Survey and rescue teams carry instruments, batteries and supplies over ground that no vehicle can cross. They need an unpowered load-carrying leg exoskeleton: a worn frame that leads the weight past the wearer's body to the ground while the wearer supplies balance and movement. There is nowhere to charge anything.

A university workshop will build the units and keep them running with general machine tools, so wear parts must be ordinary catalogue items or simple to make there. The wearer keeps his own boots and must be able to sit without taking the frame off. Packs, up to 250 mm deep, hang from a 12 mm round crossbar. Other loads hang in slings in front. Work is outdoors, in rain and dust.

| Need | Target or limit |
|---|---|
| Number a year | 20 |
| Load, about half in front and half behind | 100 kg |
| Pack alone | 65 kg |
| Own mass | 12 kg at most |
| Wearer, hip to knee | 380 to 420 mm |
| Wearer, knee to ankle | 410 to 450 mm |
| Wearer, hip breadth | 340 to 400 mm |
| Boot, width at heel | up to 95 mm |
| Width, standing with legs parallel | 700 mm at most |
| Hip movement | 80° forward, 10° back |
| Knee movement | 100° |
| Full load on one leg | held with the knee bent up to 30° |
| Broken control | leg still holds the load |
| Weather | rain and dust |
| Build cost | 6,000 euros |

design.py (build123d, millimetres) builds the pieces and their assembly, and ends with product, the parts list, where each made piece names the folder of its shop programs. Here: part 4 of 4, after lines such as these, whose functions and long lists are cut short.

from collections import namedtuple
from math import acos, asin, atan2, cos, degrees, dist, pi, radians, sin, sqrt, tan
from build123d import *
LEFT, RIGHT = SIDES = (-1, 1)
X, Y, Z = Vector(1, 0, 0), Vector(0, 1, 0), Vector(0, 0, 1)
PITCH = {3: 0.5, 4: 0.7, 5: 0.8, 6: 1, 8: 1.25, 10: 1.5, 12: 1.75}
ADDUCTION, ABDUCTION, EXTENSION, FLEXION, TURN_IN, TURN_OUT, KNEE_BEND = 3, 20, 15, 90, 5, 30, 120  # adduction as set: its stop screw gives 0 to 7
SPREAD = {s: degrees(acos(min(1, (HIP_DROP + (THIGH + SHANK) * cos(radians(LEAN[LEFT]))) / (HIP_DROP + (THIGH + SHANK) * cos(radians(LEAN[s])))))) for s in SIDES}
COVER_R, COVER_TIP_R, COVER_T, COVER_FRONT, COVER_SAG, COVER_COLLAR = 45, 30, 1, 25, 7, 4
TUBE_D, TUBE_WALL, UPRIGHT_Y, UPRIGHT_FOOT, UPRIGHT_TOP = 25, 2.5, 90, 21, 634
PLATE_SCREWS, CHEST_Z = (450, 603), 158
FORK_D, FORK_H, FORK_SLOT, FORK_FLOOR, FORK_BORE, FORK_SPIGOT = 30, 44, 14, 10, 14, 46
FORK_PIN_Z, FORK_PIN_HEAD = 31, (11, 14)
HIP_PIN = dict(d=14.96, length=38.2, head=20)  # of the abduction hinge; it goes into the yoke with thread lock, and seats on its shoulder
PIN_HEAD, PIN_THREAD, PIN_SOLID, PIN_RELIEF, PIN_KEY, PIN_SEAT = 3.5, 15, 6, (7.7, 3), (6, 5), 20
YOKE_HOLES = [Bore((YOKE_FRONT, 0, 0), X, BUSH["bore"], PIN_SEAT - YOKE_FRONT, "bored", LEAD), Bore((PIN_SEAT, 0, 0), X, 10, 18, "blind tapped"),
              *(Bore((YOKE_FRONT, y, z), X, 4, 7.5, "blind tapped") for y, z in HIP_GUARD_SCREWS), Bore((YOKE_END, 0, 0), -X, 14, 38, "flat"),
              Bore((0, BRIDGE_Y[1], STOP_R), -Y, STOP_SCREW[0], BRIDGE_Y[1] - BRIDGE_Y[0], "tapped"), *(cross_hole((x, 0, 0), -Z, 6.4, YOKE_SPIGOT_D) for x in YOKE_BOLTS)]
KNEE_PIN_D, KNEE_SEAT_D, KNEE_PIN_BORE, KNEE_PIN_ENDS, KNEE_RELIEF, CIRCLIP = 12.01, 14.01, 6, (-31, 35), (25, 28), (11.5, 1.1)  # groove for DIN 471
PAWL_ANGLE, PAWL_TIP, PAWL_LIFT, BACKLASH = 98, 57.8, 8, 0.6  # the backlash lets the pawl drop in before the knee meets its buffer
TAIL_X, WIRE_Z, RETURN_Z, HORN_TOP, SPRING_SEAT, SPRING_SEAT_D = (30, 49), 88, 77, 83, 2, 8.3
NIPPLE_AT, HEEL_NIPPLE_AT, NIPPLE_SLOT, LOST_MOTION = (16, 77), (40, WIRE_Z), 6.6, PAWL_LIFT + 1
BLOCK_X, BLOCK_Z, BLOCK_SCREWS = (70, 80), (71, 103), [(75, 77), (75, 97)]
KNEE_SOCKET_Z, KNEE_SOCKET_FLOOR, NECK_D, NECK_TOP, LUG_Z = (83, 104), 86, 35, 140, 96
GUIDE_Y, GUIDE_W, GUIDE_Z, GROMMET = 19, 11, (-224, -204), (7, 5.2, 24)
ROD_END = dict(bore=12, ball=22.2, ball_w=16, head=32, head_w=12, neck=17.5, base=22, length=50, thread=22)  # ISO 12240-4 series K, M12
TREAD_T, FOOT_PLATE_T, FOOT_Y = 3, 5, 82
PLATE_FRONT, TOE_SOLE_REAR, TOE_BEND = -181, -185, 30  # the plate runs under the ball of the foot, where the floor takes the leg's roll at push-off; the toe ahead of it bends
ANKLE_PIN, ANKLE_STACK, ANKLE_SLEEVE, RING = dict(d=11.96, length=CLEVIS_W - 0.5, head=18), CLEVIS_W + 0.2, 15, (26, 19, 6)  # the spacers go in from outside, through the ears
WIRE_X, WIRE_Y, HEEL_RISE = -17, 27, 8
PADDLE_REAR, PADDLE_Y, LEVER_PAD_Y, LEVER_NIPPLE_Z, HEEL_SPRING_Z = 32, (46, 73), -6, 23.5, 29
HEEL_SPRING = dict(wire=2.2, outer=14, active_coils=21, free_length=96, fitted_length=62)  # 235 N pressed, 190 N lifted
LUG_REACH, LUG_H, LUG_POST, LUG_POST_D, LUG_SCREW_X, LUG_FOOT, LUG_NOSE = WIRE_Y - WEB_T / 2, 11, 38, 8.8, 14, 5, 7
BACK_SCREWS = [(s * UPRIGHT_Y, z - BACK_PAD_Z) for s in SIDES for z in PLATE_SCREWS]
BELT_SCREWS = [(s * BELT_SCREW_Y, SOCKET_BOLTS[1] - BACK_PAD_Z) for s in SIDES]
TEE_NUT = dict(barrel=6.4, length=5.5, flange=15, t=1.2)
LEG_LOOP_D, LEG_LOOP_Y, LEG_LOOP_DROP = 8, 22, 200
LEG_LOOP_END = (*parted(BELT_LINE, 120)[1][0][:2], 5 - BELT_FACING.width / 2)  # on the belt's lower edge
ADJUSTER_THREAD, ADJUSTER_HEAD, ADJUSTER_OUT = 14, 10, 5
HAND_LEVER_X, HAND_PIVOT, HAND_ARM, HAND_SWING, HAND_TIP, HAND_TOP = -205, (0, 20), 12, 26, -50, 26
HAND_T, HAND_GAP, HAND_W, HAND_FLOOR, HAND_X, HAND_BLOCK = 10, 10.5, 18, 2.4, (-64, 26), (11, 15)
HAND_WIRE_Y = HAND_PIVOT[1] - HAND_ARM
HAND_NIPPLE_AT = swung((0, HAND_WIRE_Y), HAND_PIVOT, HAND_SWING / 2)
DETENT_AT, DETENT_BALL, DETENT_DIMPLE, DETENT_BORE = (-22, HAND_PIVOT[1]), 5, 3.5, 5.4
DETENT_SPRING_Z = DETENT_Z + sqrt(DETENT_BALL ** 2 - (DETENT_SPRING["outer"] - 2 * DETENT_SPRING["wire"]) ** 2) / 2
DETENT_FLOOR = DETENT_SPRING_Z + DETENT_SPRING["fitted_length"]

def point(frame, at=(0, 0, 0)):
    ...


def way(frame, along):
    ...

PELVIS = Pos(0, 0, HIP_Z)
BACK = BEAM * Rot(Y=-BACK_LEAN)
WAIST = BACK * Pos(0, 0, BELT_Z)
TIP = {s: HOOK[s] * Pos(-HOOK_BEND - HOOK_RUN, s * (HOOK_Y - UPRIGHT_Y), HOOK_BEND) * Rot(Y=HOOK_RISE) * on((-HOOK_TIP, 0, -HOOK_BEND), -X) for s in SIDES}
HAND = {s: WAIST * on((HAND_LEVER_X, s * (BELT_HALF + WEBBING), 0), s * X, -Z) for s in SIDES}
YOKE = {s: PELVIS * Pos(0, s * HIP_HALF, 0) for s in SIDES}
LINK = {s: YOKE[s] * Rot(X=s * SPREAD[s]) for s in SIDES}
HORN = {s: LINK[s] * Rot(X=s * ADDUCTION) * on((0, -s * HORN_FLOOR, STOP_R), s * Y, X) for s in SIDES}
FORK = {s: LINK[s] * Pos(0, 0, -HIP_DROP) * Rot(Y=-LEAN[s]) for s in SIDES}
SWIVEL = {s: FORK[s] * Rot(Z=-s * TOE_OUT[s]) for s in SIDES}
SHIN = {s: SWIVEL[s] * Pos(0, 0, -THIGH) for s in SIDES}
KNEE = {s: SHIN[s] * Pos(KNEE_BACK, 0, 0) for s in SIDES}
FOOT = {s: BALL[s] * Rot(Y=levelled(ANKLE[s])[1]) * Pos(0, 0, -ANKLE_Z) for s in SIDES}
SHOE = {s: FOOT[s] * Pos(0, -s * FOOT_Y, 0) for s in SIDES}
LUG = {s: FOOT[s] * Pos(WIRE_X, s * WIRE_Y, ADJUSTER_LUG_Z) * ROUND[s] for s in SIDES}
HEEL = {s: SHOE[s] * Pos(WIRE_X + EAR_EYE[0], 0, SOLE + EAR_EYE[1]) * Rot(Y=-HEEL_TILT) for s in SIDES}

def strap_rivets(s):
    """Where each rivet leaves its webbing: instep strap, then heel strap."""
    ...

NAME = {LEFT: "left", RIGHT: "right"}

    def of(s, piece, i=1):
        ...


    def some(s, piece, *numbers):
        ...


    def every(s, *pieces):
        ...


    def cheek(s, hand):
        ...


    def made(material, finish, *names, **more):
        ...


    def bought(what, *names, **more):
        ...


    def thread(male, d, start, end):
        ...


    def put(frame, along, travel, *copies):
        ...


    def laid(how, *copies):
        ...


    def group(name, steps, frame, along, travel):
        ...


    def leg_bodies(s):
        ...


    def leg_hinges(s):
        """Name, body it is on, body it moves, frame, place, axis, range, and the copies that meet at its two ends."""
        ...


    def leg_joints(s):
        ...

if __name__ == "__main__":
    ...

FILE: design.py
    def leg_joins(s):
        def joined(how, copies, to):
            return [[copy, to, how] for copy in copies]

        return [
            ["Pelvic beam-1", of(s, "Upright socket"), "weld"], [*every(s, "Hook socket", "Hook sleeve"), "weld"],  # TIG
            *joined("weld", [f"Cross member-{i}" for i in (1, 2, 3)], of(s, "Upright")), [*every(s, "Top fork", "Upright"), "glue"], [*every(s, "Hook plug", "hook"), "press"],
            [*every(s, "hook", "Hook socket"), "glue"], *joined("glue", every(s, "hip yoke", "Foam rib"), of(s, "Pelvic arm")), [*every(s, "Fork pin", "Top fork"), "snap"],
            [of(s, "Side lagging"), of(s, "Foam rib"), "glue"], [of(s, "Shoulder strap"), "Cross member-3", "tie"],
            [of(s, "Shoulder facing"), "Back cover-1", "sew"], [*every(s, "Shoulder facing", "Shoulder strap"), "sew"], [*every(s, "Shoulder tab", "Chest strap"), "sew"],
            [*every(s, "Shoulder strap", "Shoulder buckle"), "tie"], [*every(s, "Shoulder tab", "Shoulder buckle"), "sew"], [of(s, "Chest strap"), "Chest buckle-1", "tie"],
            [of(s, "Hand lever base"), "Belt strap-1", "sew"], [*every(s, "Hand lever pin", "Hand lever base"), "glue"], [*every(s, "Adjuster insert", "Hand lever base"), "press"],
            [*every(s, "Shoulder pad", "Shoulder facing"), "glue"], [*every(s, "Cuff pad", "Cuff facing"), "glue"],
            *joined("press", every(s, "Hip bush", "Flexion pin"), of(s, "hip link")), *joined("glue", every(s, "Stop plate", "hip link"), of(s, "Hip buffer")),
            [of(s, "Stop pad"), of(s, "hip yoke"), "glue"], *joined("press", every(s, "Needle bearing"), of(s, "Hip fork")),
            *joined("glue", [*every(s, "Fork pad"), of(s, "Thigh rod")], of(s, "Hip fork")), [of(s, "Dowel"), of(s, "Hip fork"), "press"],
            [*every(s, "length clamp", "Thigh rod"), "clamp"], [*every(s, "Guide cap", "Thigh rod"), "press"], [*every(s, "Swivel bush", "thigh tube"), "press"],
            [*every(s, "Cuff clamp", "thigh tube"), "clamp"], [*every(s, "thigh tube", "Knee socket"), "glue"],
            *joined("sew", every(s, "Cuff strap", "Thigh wrap"), of(s, "Cuff shell")), [*every(s, "Cuff facing", "Cuff strap"), "sew"], [*every(s, "Cuff strap", "Cuff buckle"), "tie"],
            [of(s, "Bearing outer ring"), cheek(s, -s), "press"], [of(s, "Bearing outer ring", 2), cheek(s, s), "press"],
            *joined("press", every(s, "Bearing inner ring", "Ratchet sector"), of(s, "Knee pin")), *joined("snap", every(s, "Circlip"), of(s, "Knee pin")),
            *joined("glue", every(s, "Disc rim", "Disc clip"), of(s, "Knee disc")), *([*pair, "snap"] for pair in zip(every(s, "Disc clip"), every(s, "Disc standoff"))),
            [*every(s, "Shank tube", "Shank knuckle"), "glue"], [of(s, "Dowel", 2), of(s, "Shank knuckle"), "press"], [*every(s, "Chafe sleeve", "Shank tube"), "glue"],
            [*every(s, "Shank clamp", "Shank tube"), "clamp"], [*every(s, "Cable grommet", "Shank clamp"), "glue"],
            [*every(s, "Shank rod", "Shank end"), "glue"], [*every(s, "End dowel", "Shank end"), "press"],
            *joined("press", some(s, "Ankle dowel", 1, 2), of(s, "Heel bracket")), *joined("glue", every(s, "Centring ring"), of(s, "Rod end")),
            *joined("press", every(s, "Lever bush"), of(s, "heel lever")), *joined("glue", [of(s, "Stop pad", 2), of(s, "Toe strap")], of(s, "foot plate")),
            *joined("glue", every(s, "foot plate", "Toe sole"), of(s, "Tread")),
            [of(s, "Toe strap"), of(s, "Toe buckle"), "tie"], *joined("tie", every(s, "Instep strap"), of(s, "Instep buckle")),
            *joined("clamp", every(s, "Strap keeper"), of(s, "Instep strap", 1 + (s == RIGHT)))]

    def leg_springs(s):
        n = NAME[s]
        return [{"copy": of(s, "Pawl spring"), "from": [f"{n} thigh", point(KNEE[s], (BLOCK_X[0] + SPRING_SEAT, 0, RETURN_Z))],
                 "to": [f"{n} pawl", point(KNEE[s], (TAIL_X[1] - SPRING_SEAT, 0, RETURN_Z))]},
                {"copy": of(s, "Heel spring"), "from": [f"{n} heel lever", point(FOOT[s], (WIRE_X, s * WIRE_Y, HEEL_SPRING_Z))],
                 "to": [f"{n} foot", point(FOOT[s], (WIRE_X, s * WIRE_Y, HEEL_SPRING_Z + HEEL_SPRING["fitted_length"]))]},
                {"copy": of(s, "Detent spring"), "from": ["pelvis", point(HAND[s], (*DETENT_AT, DETENT_FLOOR))], "to": [f"{n} detent", point(HAND[s], (*DETENT_AT, DETENT_SPRING_Z))]}]

    def leg_cables(s):
        def via(body, frame, x, out, z, along):
            return [f"{NAME[s]} {body}" if body else "pelvis", point(frame, (x, s * out, z)), way(frame, (along[0], s * along[1], along[2])).normalized()]

        seat, knee, shin, lug, down, up = ADJUSTER_OUT + ADJUSTER_HEAD / 2, KNEE[s], SHIN[s], LUG[s], (0, 0, -1), (0, 0, 1)
        heel_cable = [via("thigh", knee, BLOCK_X[1] + seat, 0, WIRE_Z, (1, 0, 0)), via("thigh", knee, 150, 0, 42, (1, 0, -1.7)),
                      via("shank", shin, 190, 0, -125, (-0.12, 0, -1)), via("shank", shin, 152, 3, -238, (-0.6, 0, -1)), via("shank", shin, 62, 10, -302, (-1, 0.1, 0)),
                      via("shank", shin, 0, GUIDE_Y, GUIDE_Z[0] - 8, up), via("shank", shin, 0, GUIDE_Y, GUIDE_Z[1] + 2, up), via("shank", shin, 46, 21, -150, (1, 0, 0)),
                      via("shank", shin, 108, 22, -228, down), via("shank", shin, 56, 25, -318, (-1, 0, -0.95)), via("foot", lug, 0, 0, 40, down),
                      via("foot", lug, 0, 0, LUG_H / 2 + seat, down)]
        # The hand cable crosses the hip on its flexion axis, so a step or a seat takes no length from it; its bow behind the thigh serves the longest setting
        hand_cable = [via(None, HAND[s] * Pos(0, HAND_WIRE_Y), HAND_X[1] + seat, 0, 0, (1, 0, 0)), via(None, PELVIS, -8, 168, -5, (0.25, 0.25, -1)),
                      via("upper thigh", FORK[s], 16, -38, -42, (0.6, 0.5, -1)), via("thigh", SWIVEL[s], 78, -4, -140, (0, 0.1, -1)), via("thigh", knee, 26, 0, 168, (-0.35, 0, -1)),
                      via("thigh", knee, NIPPLE_AT[0], 0, KNEE_SOCKET_Z[1] + seat, down)]
        wires = [[via("pawl", knee, HEEL_NIPPLE_AT[0] + 3, 0, WIRE_Z, (1, 0, 0)), *heel_cable, via("heel lever", FOOT[s], WIRE_X, WIRE_Y, LEVER_NIPPLE_Z + 3, down)],
                 [via("hand lever", HAND[s] * Pos(*HAND_NIPPLE_AT), 3, 0, 0, (1, 0, 0)), *hand_cable, via("pawl", knee, NIPPLE_AT[0], 0, NIPPLE_AT[1] + 3, down)]]
        cord = [via(None, PELVIS, 182, LEG_LOOP_Y, -COVER_SAG - 43, (0.45, 0, -1)), via(None, PELVIS, 180, LEG_LOOP_Y, -122, (-0.6, 0, -1)),
                via(None, PELVIS, 20, LEG_LOOP_Y, -LEG_LOOP_DROP, (-1, 0, 0)), via(None, PELVIS, -92, 40, -100, (-0.3, 0.5, 1)), via(None, WAIST, *LEG_LOOP_END, (0, 0.6, 1))]
        lanyard = [via(None, BACK, FORK_D / 2 + 6, UPRIGHT_Y, UPRIGHT_TOP + FORK_PIN_Z - 4, down), via(None, BACK, 34, UPRIGHT_Y, PLATE_SCREWS[-1] - 10, down),
                   via(None, BACK, TUBE_D / 2 + 1, UPRIGHT_Y, PLATE_SCREWS[-1] - 4.5, up)]
        return [*({"d": 5, "finish": "black rubber", "through": housing} for housing in (heel_cable, hand_cable)),
                *({"d": 1.5, "finish": "stainless steel", "through": wire} for wire in (*wires, lanyard)), {"d": LEG_LOOP_D, "finish": "black rubber", "through": cord}]

    def knee_steps(s):
        n, knee, out = NAME[s], KNEE[s], s * Y
        inner_bearing, outer_bearing = ([of(s, "Bearing outer ring", i), of(s, "Bearing inner ring", i)] for i in (1, 2))
        # The knee is built on its pin, which stands on the anvil. Each bearing is pressed into its cheek by the outer ring, and then onto the pin
        # by a sleeve that reaches the inner ring through the cheek's lip, so no press force crosses the balls.
        return [
            {"put": every(s, "Knee pin")}, put(knee, out, 45, of(s, "Ratchet sector")),
            *group(f"{n} inner cheek", [{"put": [cheek(s, -s)]}, put(knee, out, 20, *inner_bearing)], knee, -out, 40),
            put(knee, -out, 15, of(s, "Circlip")), put(knee, -out, 65, *every(s, "Cheek bolt")),
            *group(f"{n} socket", [{"put": every(s, "Knee socket")}, put(knee, Z, 65, of(s, "thigh tube")), put(knee, Z, 20, of(s, "Adjuster nut", 2)),
                                   put(knee, Z, 20, of(s, "Cable adjuster", 2))], knee, out, 70),
            *group(f"{n} shroud", [{"put": every(s, "Knee shroud")}, put(knee, X, 30, of(s, "Knee buffer"))], knee, out, 60),
            put(knee, out, 60, *every(s, "Knee post")), put(knee, out, 60, of(s, "Pawl spacer")), put(knee, out, 35, of(s, "Knee spacer")),
            *group(f"{n} lock", [{"put": every(s, "Pawl")}, put(knee, out, 15, *some(s, "Cable nipple", 1, 2)),
                                 *(put(knee, X, 25, of(s, piece)) for piece in ("Pawl spring", "Cable block", "Adjuster nut", "Cable adjuster"))], knee, out, 70),
            put(knee, -out, 20, *some(s, "Block screw", 1, 2)), put(knee, out, 40, of(s, "Pawl spacer", 2)),
            *group(f"{n} outer cheek", [{"put": [cheek(s, s)]}, put(knee, -out, 20, *outer_bearing), put(knee, out, 20, *every(s, "Disc standoff")),
                                        put(knee, -out, 20, *every(s, "Standoff screw"))], knee, out, 40),
            put(knee, out, 25, *every(s, "Cheek nut", "Knee nut"), *some(s, "Block screw", 3, 4))]

    def shank_steps(s):
        shin = SHIN[s]
        return [{"put": every(s, "Shank knuckle")}, put(shin, -Z, 45, of(s, "Shank tube")), put(shin, X, 40, of(s, "Dowel", 2)), put(shin, -Z, 130, of(s, "Chafe sleeve")),
                put(shin, -Z, 70, of(s, "Shank clamp")), put(shin, -Z, 50, of(s, "Cable grommet")),
                put(shin, -Z, 115, of(s, "Shank rod")), put(shin, X, 45, of(s, "Link pin", 2)), put(shin, -Y, 15, of(s, "E clip", 3)),
                put(shin, s * X, 25, *every(s, "Shank clamp screw")), put(shin, -Z, 30, of(s, "Shank end")), put(shin, X, 35, of(s, "End dowel")),
                put(shin, -Z, 30, of(s, "Ankle stud")), put(shin, -Z, 35, of(s, "Jam nut")), put(shin, -Z, 30, *every(s, "Rod end", "Rod end ball")),
                put(shin, -Y, 10, of(s, "Centring ring")), put(shin, Y, 10, of(s, "Centring ring", 2))]

    def treadle_steps(s):
        foot = FOOT[s]
        return [{"put": every(s, "heel lever")}, put(foot, -X, 12, of(s, "Lever bush")), put(foot, X, 12, of(s, "Lever bush", 2)), put(foot, X, 40, of(s, "Ankle dowel", 3), of(s, "Cable nipple", 3))]

    def foot_steps(s):
        foot, out, rivets = FOOT[s], s * Y, strap_rivets(s)
        return [{"put": every(s, "foot plate")}, put(foot, Z, 10, of(s, "Stop pad", 2)), *group(f"{NAME[s]} treadle", treadle_steps(s), foot, Z, 20),
                put(foot, Z, 40, *every(s, "Strap ear")), put(foot, -Z, 25, *some(s, "Foot screw", 5, 6, 7, 8)),
                put(foot, Z, 20, of(s, "Instep buckle"), *every(s, "Strap keeper")), laid("threaded", *every(s, "Instep strap")), put(HEEL[s], X, 40, of(s, "Heel strap")),
                *(put(place, Z, 12, copy) for place, copy in (*zip(rivets[2:], every(s, "Strap plate", "Strap washer")), *zip(rivets, every(s, "Instep rivet", "Heel rivet")))),
                put(foot, Z, 40, of(s, "Heel bracket")), put(foot, -Z, 25, *some(s, "Foot screw", 1, 2, 3, 4)),
                {"group": f"{NAME[s]} lug", "steps": [{"put": every(s, "Adjuster lug")}, put(foot, -Z, 45, of(s, "Heel spring"))]},
                {"put": [f"@{NAME[s]} lug"], "path": [way(foot, 2 * SPRING_SEAT * Z), way(foot, 35 * out)]},
                put(foot, out, 25, *every(s, "Lug screw")), *(put(foot, Z, 20, of(s, piece, 3)) for piece in ("Adjuster nut", "Cable adjuster")),
                put(foot, Z, 20, of(s, "Toe buckle")), laid("threaded", of(s, "Toe strap")), put(foot, -Z, 15, of(s, "Tread")), put(foot, Z, 10, of(s, "Toe sole"))]

    def leg_steps(s):
        n, out, hip, fork, knee, foot = NAME[s], s * Y, LINK[s], FORK[s], KNEE[s], FOOT[s]
        return [
            *group(f"{n} hip", [{"put": every(s, "hip link")}, put(hip, -X, 15, of(s, "Hip bush")), put(hip, X, 15, of(s, "Hip bush", 2)),
                                *(put(HORN[s], Z, 10, copy) for copy in every(s, "Hip buffer", "Stop plate"))], hip, -out, 50),
            put(hip, -X, 70, of(s, "Hip pin")), put(YOKE[s], out, 25, of(s, "Stop screw")), put(YOKE[s], out, 10, of(s, "Stop nut")),
            put(YOKE[s], Z, 70, of(s, "hip guard")), put(hip, -X, 15, *every(s, "Hip guard screw")),
            *group(f"{n} rod", [{"put": every(s, "Hip fork")}, put(fork, Z, 40, *every(s, "Fork pad")), put(fork, -Z, 40, of(s, "Thigh rod")), put(fork, X, 40, of(s, "Dowel")),
                                put(fork, -Z, 215, of(s, "length clamp")), put(fork, X, 65, of(s, "Length pin")), put(fork, -Y, 20, of(s, "E clip")),
                                put(fork, out, 35, *every(s, "Length clamp screw")), put(fork, -Z, 165, of(s, "Swivel bush")), put(fork, -Z, 20, of(s, "Guide cap"))], fork, -Z, 45),
            put(fork, -X, 35, *every(s, "Thrust washer")), put(fork, out, 70, of(s, "Flexion pin")), put(fork, -Y, 20, of(s, "Needle bearing")), put(fork, Y, 20, of(s, "Needle bearing", 2)),
            put(fork, X, 20, of(s, "Fork hood")), put(fork, X, 15, *every(s, "Hood screw")),
            *group(f"{n} knee unit", [*knee_steps(s), put(knee, Z, 130, of(s, "Cuff clamp")), put(knee, out, 10, of(s, "Stay spacer")), put(knee, out, 20, of(s, "Stay")),
                                      put(knee, out, 45, *every(s, "Cuff clamp screw", "Stay screw")), put(knee, -out, 14, of(s, "Stay locknut")),
                                      put(knee, X, 90, of(s, "lock cover")), put(knee, -out, 15, *some(s, "Cover screw", 1, 2)), put(knee, out, 15, *some(s, "Cover screw", 3, 4)),
                                      put(knee, -out, 20, of(s, "Cuff shell")), put(knee, -out, 20, *every(s, "Cuff screw"))], knee, -Z, 170),
            put(fork, X, 45, of(s, "Link pin")), put(fork, -Y, 9, of(s, "E clip", 2)), put(fork, out, 40, of(s, "Swivel clamp screw")),
            *group(f"{n} lower leg", shank_steps(s), knee, -Z, 45), put(knee, out, 40, *every(s, "Sector screw")),
            *group(f"{n} disc", [{"put": every(s, "Knee disc")}, laid("wound", of(s, "Disc rim")), put(knee, -out, 15, *every(s, "Disc clip"))], knee, out, 25),
            put(knee, -out, 15, of(s, "Knee guard")), put(knee, -out, 15, *every(s, "Guard screw")),
            *group(f"{n} platform", foot_steps(s), foot, -Z, 50), put(foot, -Y, 25, of(s, "Ankle spacer")), put(foot, Y, 25, of(s, "Ankle spacer", 2)),
            put(foot, out, 55, of(s, "Ankle pin")), put(foot, -out, 20, of(s, "Pivot washer")), put(foot, -out, 20, of(s, "Pivot locknut")),
            put(foot, -X, 20, of(s, "Ankle buffer")), put(foot, X, 20, of(s, "Ankle buffer", 2)), put(foot, out, 40, *some(s, "Ankle dowel", 1, 2))]

    def frame_steps():
        both = lambda piece, *numbers: [of(s, piece, i) for s in SIDES for i in numbers or (1,)]
        back = lambda piece, places=BACK_SCREWS: [f"{piece}-{i + 1}" for i in range(len(places))]
        steps = [{"put": ["Pelvic beam-1"]}, put(BACK, Z, 20, *both("Upright socket"))]
        for s in SIDES:
            steps += group(f"{NAME[s]} arm", [{"put": every(s, "Pelvic arm")}, put(PELVIS, -X, 110, of(s, "Foam rib")), put(PELVIS, -s * Y, 115, of(s, "Foam rib", 2)),
                                              put(PELVIS, -X, 70, of(s, "hip yoke")), put(PELVIS, -Z, 35, of(s, "Stop pad")), put(PELVIS, Z, 50, *every(s, "Yoke bolt")),
                                              put(PELVIS, -Z, 20, *every(s, "Yoke locknut"))], PELVIS, s * Y, 90)
        holders = [step for s in SIDES for step in group(f"{NAME[s]} hook holder", [{"put": every(s, "Hook sleeve")}, put(BACK, s * Y, 20, of(s, "Hook socket"))], BACK, -Z, 300)]
        steps += [put(PELVIS, -X, 60, *both("Width bolt", 1, 2)), put(PELVIS, X, 20, *both("Width locknut", 1, 2)),
                  laid("opened", *both("Side lagging")), put(PELVIS, Z, 50, "Middle lagging-1"), put(PELVIS, -Z, 50, "Middle lagging-2"),
                  put(BACK, Z, 110, "Upper pelvic cover-1"), put(PELVIS, -Z, 60, "Lower pelvic cover-1"), put(PELVIS, X, 10, "Cover zip-1"),
                  *group("ladder", [{"put": ["Upright-1"]}, put(BACK, Y, 20, *(f"Cross member-{i}" for i in (1, 2, 3))), put(BACK, Y, 20, "Upright-2"), *holders], BACK, Z, 80)]
        for s in SIDES:
            steps += [put(BACK, s * Y, 50, *every(s, "Frame bolt")), put(BACK, -s * Y, 20, of(s, "Belt bracket")), put(BACK, -s * Y, 20, *every(s, "Frame locknut")), put(BACK, s * Y, 50, of(s, "hook")),
                      put(BACK, Z, 50, of(s, "Hook bolt")), put(BACK, -Z, 15, of(s, "Hook locknut")), put(TIP[s], Z, 20, of(s, "Hook plug")), put(BACK, Z, 30, of(s, "Top fork"))]
        pad_steps = [{"put": ["Back plate-1"]}, put(BACK, -X, 10, *back("Tee nut", BACK_SCREWS + BELT_SCREWS)), put(BACK, -X, 20, "Back foam-1"), put(BACK, -X, 35, "Back cover-1"),
                     put(BACK, X, 10, "Back hem-1"), put(BACK, -X, 10, "Lumbar pad-1")]
        return steps + [put(BACK, X, 45, *both("Fork pin")), put(BACK, -X, 10, *back("Plate spacer")), *group("back pad", pad_steps, BACK, -X, 20), put(BACK, X, 45, *back("Pad screw"))]

    def hand_steps(s):
        hand, ball = HAND[s], of(s, "Detent ball")
        return [{"put": every(s, "Hand lever base")}, put(hand, X, 15, of(s, "Adjuster insert")), put(hand, -Z, 35, of(s, "Detent spring")), put(hand, -Z, 25, ball),
                {"group": f"{NAME[s]} handle", "steps": [{"put": every(s, "Hand lever")}, put(hand, Z, 15, of(s, "Cable nipple", 4))]},
                {**put(hand, Y, 30, f"@{NAME[s]} handle"), "aside": {ball: way(hand, Z)}}, put(hand, -Z, 25, of(s, "Hand lever pin")),
                put(hand, X, 20, of(s, "Adjuster nut", 4)), put(hand, X, 20, of(s, "Cable adjuster", 4))]

    def harness_steps():
        steps = [put(BACK, -X, 20, "Belt buckle-1", "Chest buckle-1"), laid("wound", "Belt strap-1"), put(BACK, X, 15, "Belt screw-1", "Belt screw-2")]
        # the soft goods are sewn at the bench and then laid round the frame
        for s in SIDES:
            steps += [*group(f"{NAME[s]} release", hand_steps(s), HAND[s], Y, 15), put(SWIVEL[s], X, 20, of(s, "Cuff buckle")), put(BACK, -X, 20, of(s, "Shoulder buckle")),
                      *(laid("wound", copy) for copy in every(s, "Shoulder facing", "Shoulder pad", "Shoulder strap", "Shoulder tab", "Chest strap", "Cuff strap", "Cuff facing", "Cuff pad", "Thigh wrap")),
                      put(BACK, s * Y, 10, of(s, "Harness washer")), put(BACK, s * Y, 45, of(s, "Harness screw")), put(BACK, -s * Y, 20, of(s, "Harness locknut"))]
        return steps + [laid("wound", "Belt facing-1"), laid("wound", "Belt pad-1"), put(BACK, -X, 20, "Belt tail-1")]

    def stride(s):
        """The heel lifts and frees the knee; the leg swings and reaches; the heel lands and locks the bent knee; the hip comes onto its stop and passes over the foot."""
        return [{"heel lever": HEEL_RISE}, {"hip flexion": 55, "knee": 65, "ankle flexion": 16, "hip abduction": 8, "thigh rotation": 10, "ankle roll": -s * 6},
                {"hip flexion": 30, "knee": 20, "ankle flexion": -8, "hip abduction": 0, "thigh rotation": 0, "ankle roll": 0},
                {"heel lever": 0}, {"hip flexion": 18, "ankle flexion": 2, "hip abduction": -ADDUCTION - SPREAD[s]}, {"hip flexion": 0, "ankle flexion": 18}]

    FRAME, OLIVE, BLACK, BRIGHT = "#dededa paint", "#4f4c22 plastic", "#161616 plastic", "aluminium"
    product = {
        "name": "Passive lower limb load-carrying exoskeleton",
        "yearly": 20,
        "pieces": {
            **made("aluminium 6061-T6", FRAME, "Pelvic beam", "Pelvic arm", "Upright socket", "Upright", "Cross member", "Top fork", "Hook sleeve", "Hook socket", "Left hook", "Right hook"),
            **made("aluminium 6061-T6", BRIGHT, "Cuff clamp", "Cable block", "Disc standoff"),
            **made("aluminium 6061-T6", "black paint", "Shank clamp"), **made("aluminium 7075-T6", "black paint", "Left foot plate", "Right foot plate"),
            **made("aluminium 7075-T6", "black paint", "Left hip yoke", "Right hip yoke",
                   threads=[{"male": False, "d": 10, "pitch": PITCH[10], "from": YOKE_HOLES[1].at, "to": Vector(YOKE_HOLES[1].at) + X * YOKE_HOLES[1].depth}]),
            **made("aluminium 7075-T6", BRIGHT, "Left hip link", "Right hip link", "Hip fork", "Left thigh tube", "Right thigh tube", "Knee socket", "Left knee cheek",
                   "Right knee cheek", "Knee spacer", "Shank knuckle", "Shank tube", "Shank end", "Heel bracket", "Left heel lever", "Right heel lever", "Adjuster lug", "Strap ear",
                   "Left length clamp", "Right length clamp"),
            **made("aluminium 5052-H32", BRIGHT, "Strap plate", "Stay", "Belt bracket"),
            **made("aluminium 5052-H32", "#9a9c90 paint", "Left lock cover", "Right lock cover"),
            **made("alloy steel 42CrMo4", "chrome", "Thigh rod", "Shank rod"),  # rods and pivot pins are of quenched and tempered stock
            **made("alloy steel 42CrMo4", "blackened steel", "Ratchet sector", "Pawl", "Knee post", "Length pin", "Link pin"),
            **made("bearing steel 100Cr6", "steel", "Flexion pin"), **made("wear steel 450 HB", "blackened steel", "Stop plate"),
            **made("alloy steel 42CrMo4", "blackened steel", "Knee pin", threads=thread(True, 10, KNEE_RELIEF[1], KNEE_PIN_ENDS[1])),
            **made("alloy steel 42CrMo4", "blackened steel", "Hip pin", threads=thread(True, 10, -HIP_PIN["length"] - PIN_RELIEF[1], -HIP_PIN["length"] - PIN_THREAD)),
            **made("alloy steel 42CrMo4", "blackened steel", "Ankle pin", threads=thread(True, 10, -ANKLE_PIN["length"] - PIN_RELIEF[1], -ANKLE_PIN["length"] - PIN_THREAD)),
            **made("stainless steel 303", "stainless steel", "Ankle spacer"),
            **made("spring steel", "blackened steel", "Pawl spring", "Heel spring", "Detent spring"),
            **made("phosphor bronze", "bronze", "Swivel bush", "Guide cap"),
            **made("acetal (POM)", BLACK, "Pawl spacer"),
            **made("PA12", BLACK, "Hand lever base", "Hand lever", "Knee shroud", "Left hip guard", "Right hip guard", "Fork hood"), **made("PA12", BLACK, "Disc clip", flexible=True),
            **made("ABS", "#ecece8 plastic", "Knee disc"),
            **made("PP", BLACK, "Back plate", "Cuff shell"),
            **made("PC", BLACK, "Fork pad"), **made("PC", "clear", "Knee guard"),
            **made("rubber NR", "black rubber", "Tread", "Centring ring"),
            **made("foam", BLACK, "Back foam", "Lumbar pad", "Foam rib", "Belt pad", "Shoulder pad", "Cuff pad", "Toe sole"),
            **made("fabric", BLACK, "Belt facing", "Shoulder facing", "Cuff facing"),
            **made("fabric", BLACK, "Back cover", "Back hem", "Belt strap", "Belt tail", "Shoulder strap", "Shoulder tab", "Chest strap", "Cuff strap", "Toe strap", "Instep strap", "Heel strap"),
            **made("fabric", OLIVE, "Upper pelvic cover", "Lower pelvic cover", "Thigh wrap"),
            **bought("ISO7380 M8x40", "Hook bolt"), **bought("ISO7380 M8x30 with thread lock", "Sector screw"),
            **bought("ISO7380 M6x50", "Cheek bolt"), **bought("ISO7380 M6x45", "Frame bolt"), **bought("ISO10642 M5x16 with thread lock", "Foot screw"),
            **bought("ISO7380 M5x35", "Harness screw"), **bought("ISO7380 M5x35 with thread lock", "Pad screw"), **bought("ISO7380 M5x16", "Stay screw", "Shank clamp screw"),
            **bought("ISO7380 M5x10 with thread lock", "Cuff screw", "Belt screw"), **bought("ISO7380 M4x8 with nylon locking patch", "Hip guard screw", "Hood screw"),
            **bought("ISO7380 M4x6 with nylon locking patch", "Cover screw", "Guard screw"), **bought("ISO7380 M4x10 with nylon locking patch", "Standoff screw", "Lug screw"),
            **bought("ISO4026 M10x25", "Stop screw"), **bought("ISO4035 M10", "Stop nut"),
            **bought("ISO4762 M6x45", "Yoke bolt"), **bought("ISO4762 M6x25", "Length clamp screw"), **bought("ISO4762 M6x35", "Swivel clamp screw"), **bought("ISO4762 M5x35", "Cuff clamp screw"),
            **bought("ISO10642 M4x12 with thread lock", "Block screw"), **bought("ROD M12x45 class 8.8 with thread lock", "Ankle stud"), **bought("ISO4035 M12", "Jam nut"), **bought("ISO4035 M6", "Adjuster nut"),
            **bought("ISO7040 M10", "Pivot locknut"), **bought("ISO7040 M8", "Hook locknut"), **bought("ISO7040 M6", "Width locknut", "Frame locknut", "Yoke locknut"),
            **bought("ISO4032 M6 with thread lock", "Cheek nut"), **bought("ISO4035 M10 with thread lock", "Knee nut"),
            **bought("ISO7040 M5", "Harness locknut", "Stay locknut"), **bought("INSERT M6x8", "Adjuster insert"), **bought("BALL 5", "Detent ball"),
            **bought("ISO7089 M10", "Pivot washer"), **bought("ISO7089 M5", "Harness washer"), **bought("ISO7089 M4", "Strap washer"),
            **bought("ISO2338 5x30", "Dowel"), **bought("ISO2338 5x26", "End dowel"), **bought("ISO2338 4x18", "Hand lever pin"), **bought("DIN6799 5", "E clip"),
            **bought("RIVET 4x6.5", "Instep rivet"), **bought("RIVET 4x5.3", "Heel rivet"),
            **bought("ball bearing 6301-2RS, 12 x 37 x 12", "Bearing outer ring", material="bearing steel 100Cr6", finish="steel", grams=46),
            **bought("ball bearing 6301-2RS, 12 x 37 x 12", "Bearing inner ring", material="bearing steel 100Cr6", finish="steel", grams=14),
            **bought("circlip DIN 471 12 x 1", "Circlip", material="spring steel", finish="blackened steel", grams=0.5, flexible=True),
            **bought("ball-lock pin 6 x 30 with push button and wire lanyard", "Fork pin", material="stainless steel 17-4PH", finish="stainless steel", grams=14),
            **bought("drawn cup needle roller bearing BK 1516, 15 x 21 x 16, closed end, greased", "Needle bearing", material="bearing steel 100Cr6", finish="steel", grams=17),
            **bought("thrust washer 15 x 26 x 1, PTFE-lined bronze", "Thrust washer", material="phosphor bronze", finish="bronze", grams=3),
            **bought("polyurethane buffer pad 22 x 25 x 4, 95 Shore A", "Hip buffer", material="TPU", finish="black rubber", grams=2.7),
            **bought("polyurethane buffer pad 10 x 8 x 4, 90 Shore A", "Stop pad", material="TPU", finish="black rubber", grams=0.4),
            **bought("shoulder screw ISO 7379 8 x 40, M6", "Width bolt", material="alloy steel 42CrMo4", finish="zinc steel", grams=23, threads=thread(True, 6, 0, -11)),
            **bought("hardened dowel pin ISO 8734 8 m6 x 35", "Ankle dowel", material="bearing steel 100Cr6", finish="steel", grams=14),
            **bought("flanged plain bearing bush 8 x 10 x 7.5, PTFE-lined bronze", "Lever bush", material="phosphor bronze", finish="bronze", grams=2.5),
            **bought("flanged plain bearing bush 15 x 17 x 9, PTFE-lined bronze", "Hip bush", material="phosphor bronze", finish="bronze", grams=5),
            **bought("sealed rod end bearing ISO 12240-4 series K, 12 mm, M12 female", "Rod end", material="steel C45", finish="zinc steel", grams=90,
                     threads=thread(False, 12, ROD_END["length"], ROD_END["length"] - ROD_END["thread"])),
            **bought("sealed rod end bearing ISO 12240-4 series K, 12 mm, M12 female", "Rod end ball", material="bearing steel 100Cr6", finish="chrome", grams=25),
            **bought("nylon spacer 12 x 6.6 x 5", "Plate spacer", material="PA6", finish=BLACK, grams=0.4),
            **bought("pronged tee nut M5", "Tee nut", material="steel DC01", finish="zinc steel", grams=2, threads=thread(False, 5, -TEE_NUT["length"], TEE_NUT["t"])),
            **bought("aluminium spacer 10 x 5.3 x 4", "Stay spacer", material="aluminium 6061-T6", finish=BRIGHT, grams=0.6),
            **bought("polyurethane buffer tube 16 x 10 x 30, 90 Shore A", "Knee buffer", material="TPU", finish="black rubber", grams=5),
            **bought("polyurethane buffer tube 14 x 8 x 24, 90 Shore A", "Ankle buffer", material="TPU", finish="black rubber", grams=3),
            **bought("adhesive-lined heat-shrink sleeve 25 x 48", "Chafe sleeve", material="TPE", finish="black rubber", grams=4),
            **bought("neoprene sleeve grommet for 5 mm cable, 24 long", "Cable grommet", material="rubber CR", finish="black rubber", grams=0.5),
            **bought("rubber edge trim for 2 mm sheet, 680 long", "Disc rim", material="rubber EPDM", finish="black rubber", grams=21),
            **bought("ribbed plug for 25 x 2.5 tube", "Hook plug", material="TPE", finish="#dededa plastic", grams=3),
            **bought("dual-adjust side-release buckle for 50 mm webbing", "Belt buckle", "Cuff buckle", material="acetal (POM)", finish=BLACK, grams=20),

            **bought("dual-adjust side-release buckle for 38 mm webbing", "Chest buckle", "Toe buckle", material="acetal (POM)", finish=BLACK, grams=14),
            **bought("aluminium dual-adjust side-release buckle for 38 mm webbing, rated 4 kN", "Instep buckle", material="aluminium 7075-T6", finish="black paint", grams=48),
            **bought("dual-adjust side-release buckle for 25 mm webbing", "Shoulder buckle", material="acetal (POM)", finish=BLACK, grams=9),
            **bought("keeper clip for 38 mm webbing", "Strap keeper", material="aluminium 6061-T6", finish=BRIGHT, grams=3.3),
            **bought("slit polyethylene foam pipe lagging, 54 bore, cut 255 long", "Side lagging", material="foam", finish=BLACK, grams=28),
            **bought("half shell of polyethylene foam pipe lagging, 54 bore, cut 136 long", "Middle lagging", material="foam", finish=BLACK, grams=8),
            **bought("coil zip no. 5, cut 316 long", "Cover zip", material="fabric", finish=OLIVE, grams=8),
            **bought("Bowden barrel adjuster M6", "Cable adjuster", material="aluminium 6061-T6", finish=BRIGHT, grams=2, threads=thread(True, 6, 0, -ADJUSTER_THREAD)),
            **bought("screw-on barrel nipple 6 x 10 for 1.5 mm wire", "Cable nipple", material="stainless steel 304", finish="stainless steel", grams=2)},
        "bodies": {"pelvis": [], **leg_bodies(LEFT), **leg_bodies(RIGHT)},
        # The zip opens the pelvic cover over the width bolts; cover and lagging are cut to the wearer's width
        "joins": [*([copy, "Upper pelvic cover-1", "sew"] for copy in ("Lower pelvic cover-1", "Cover zip-1")), *([copy, "Middle lagging-1", "glue"] for copy in ("Pelvic beam-1", "Middle lagging-2")),
                  ["Back foam-1", "Back cover-1", "glue"], ["Belt pad-1", "Belt facing-1", "glue"], ["Back cover-1", "Back hem-1", "sew"],
                  *([copy, "Lumbar pad-1", "glue"] for copy in ("Back cover-1", "Belt facing-1")), ["Belt strap-1", "Belt buckle-1", "tie"],
                  *([copy, "Belt strap-1", "sew"] for copy in ("Belt facing-1", "Belt tail-1")), *leg_joins(LEFT), *leg_joins(RIGHT)],
        "joints": leg_joints(LEFT) + leg_joints(RIGHT),
        "stops": [{"joint": f"{NAME[s]} {hinge[0]}", "at": at, "between": pair} for s in SIDES for hinge in leg_hinges(s) for at, pair in zip(*hinge[-2:])],
        # Either lever alone lifts the pawl, while the other nipple rides in its slot. Each wire is set with 2 to 3 of slack, which is left out of the ratios
        "couples": [{"follows": f"{NAME[s]} pawl", "drive": f"{NAME[s]} {lever}", "ratio": PAWL_LIFT / swing, "cable": True}
                    for s in SIDES for lever, swing in (("hand lever", HAND_SWING), ("heel lever", HEEL_RISE))],
        "followers": [{"joint": f"{NAME[s]} detent", "between": every(s, "Detent ball", "Hand lever"), "toward": -1} for s in SIDES],
        "limbs": [{"name": f"{NAME[s]} toe", "of": of(s, "Tread"), "box": [(-260, 0, -TREAD_T), (TOE_SOLE_REAR + 2, 160, TREAD_T)], "at": point(SHOE[s], (TOE_SOLE_REAR + 2, 0, TREAD_T / 2)),
                   "axis": way(FOOT[s], Y), "range": (0, TOE_BEND), "with": every(s, "Toe sole")} for s in SIDES],
        "bends": [[copy, of(s, "Heel bracket")] for s in SIDES for copy in every(s, "Centring ring")],
        "springs": leg_springs(LEFT) + leg_springs(RIGHT),
        # No supply, motor or sensor. Two Bowden cables a leg (1.5 mm wire, 5 mm PTFE-lined housing) lift the pawl: one from the heel lever, one from the belt.
        "cables": leg_cables(LEFT) + leg_cables(RIGHT),
        "order": frame_steps() + leg_steps(LEFT) + leg_steps(RIGHT) + harness_steps(),
        "show": [{"move": {f"{NAME[s]} {joint}": value for s, phase in ((LEFT, k), (RIGHT, k - 3)) if phase >= 0 for joint, value in stride(s)[phase % 6].items()}, "seconds": seconds}
                 for k, seconds in enumerate((0.4, 1, 0.8, 0.4, 1, 0.8, 0.4))],
        "balances": True,
        # The rated 100 kg and the frame balance over the hips with 47 in the hooks' bends, 203 ahead of them, and 53 on the forks, 167 behind. The forks alone are rated 65 kg;
        # as a pack 250 deep, that pulls the shoulder straps with 360 N.
        "carries": [{"on": ["Left hook-1", "Right hook-1"], "newtons": 461}, {"on": ["Top fork-1", "Top fork-2"], "newtons": 520}],
        "spec": {"grams": 12000, "loads": [{"joint": "left knee", "newton_metres": 125}, {"joint": "left hip abduction", "newton_metres": 226}, {"joint": "left thigh rotation", "newton_metres": 110},
                                           *({"on": of(s, "Top fork"), "newtons": 319, "way": [0, 0, -1]} for s in SIDES)]},
    }
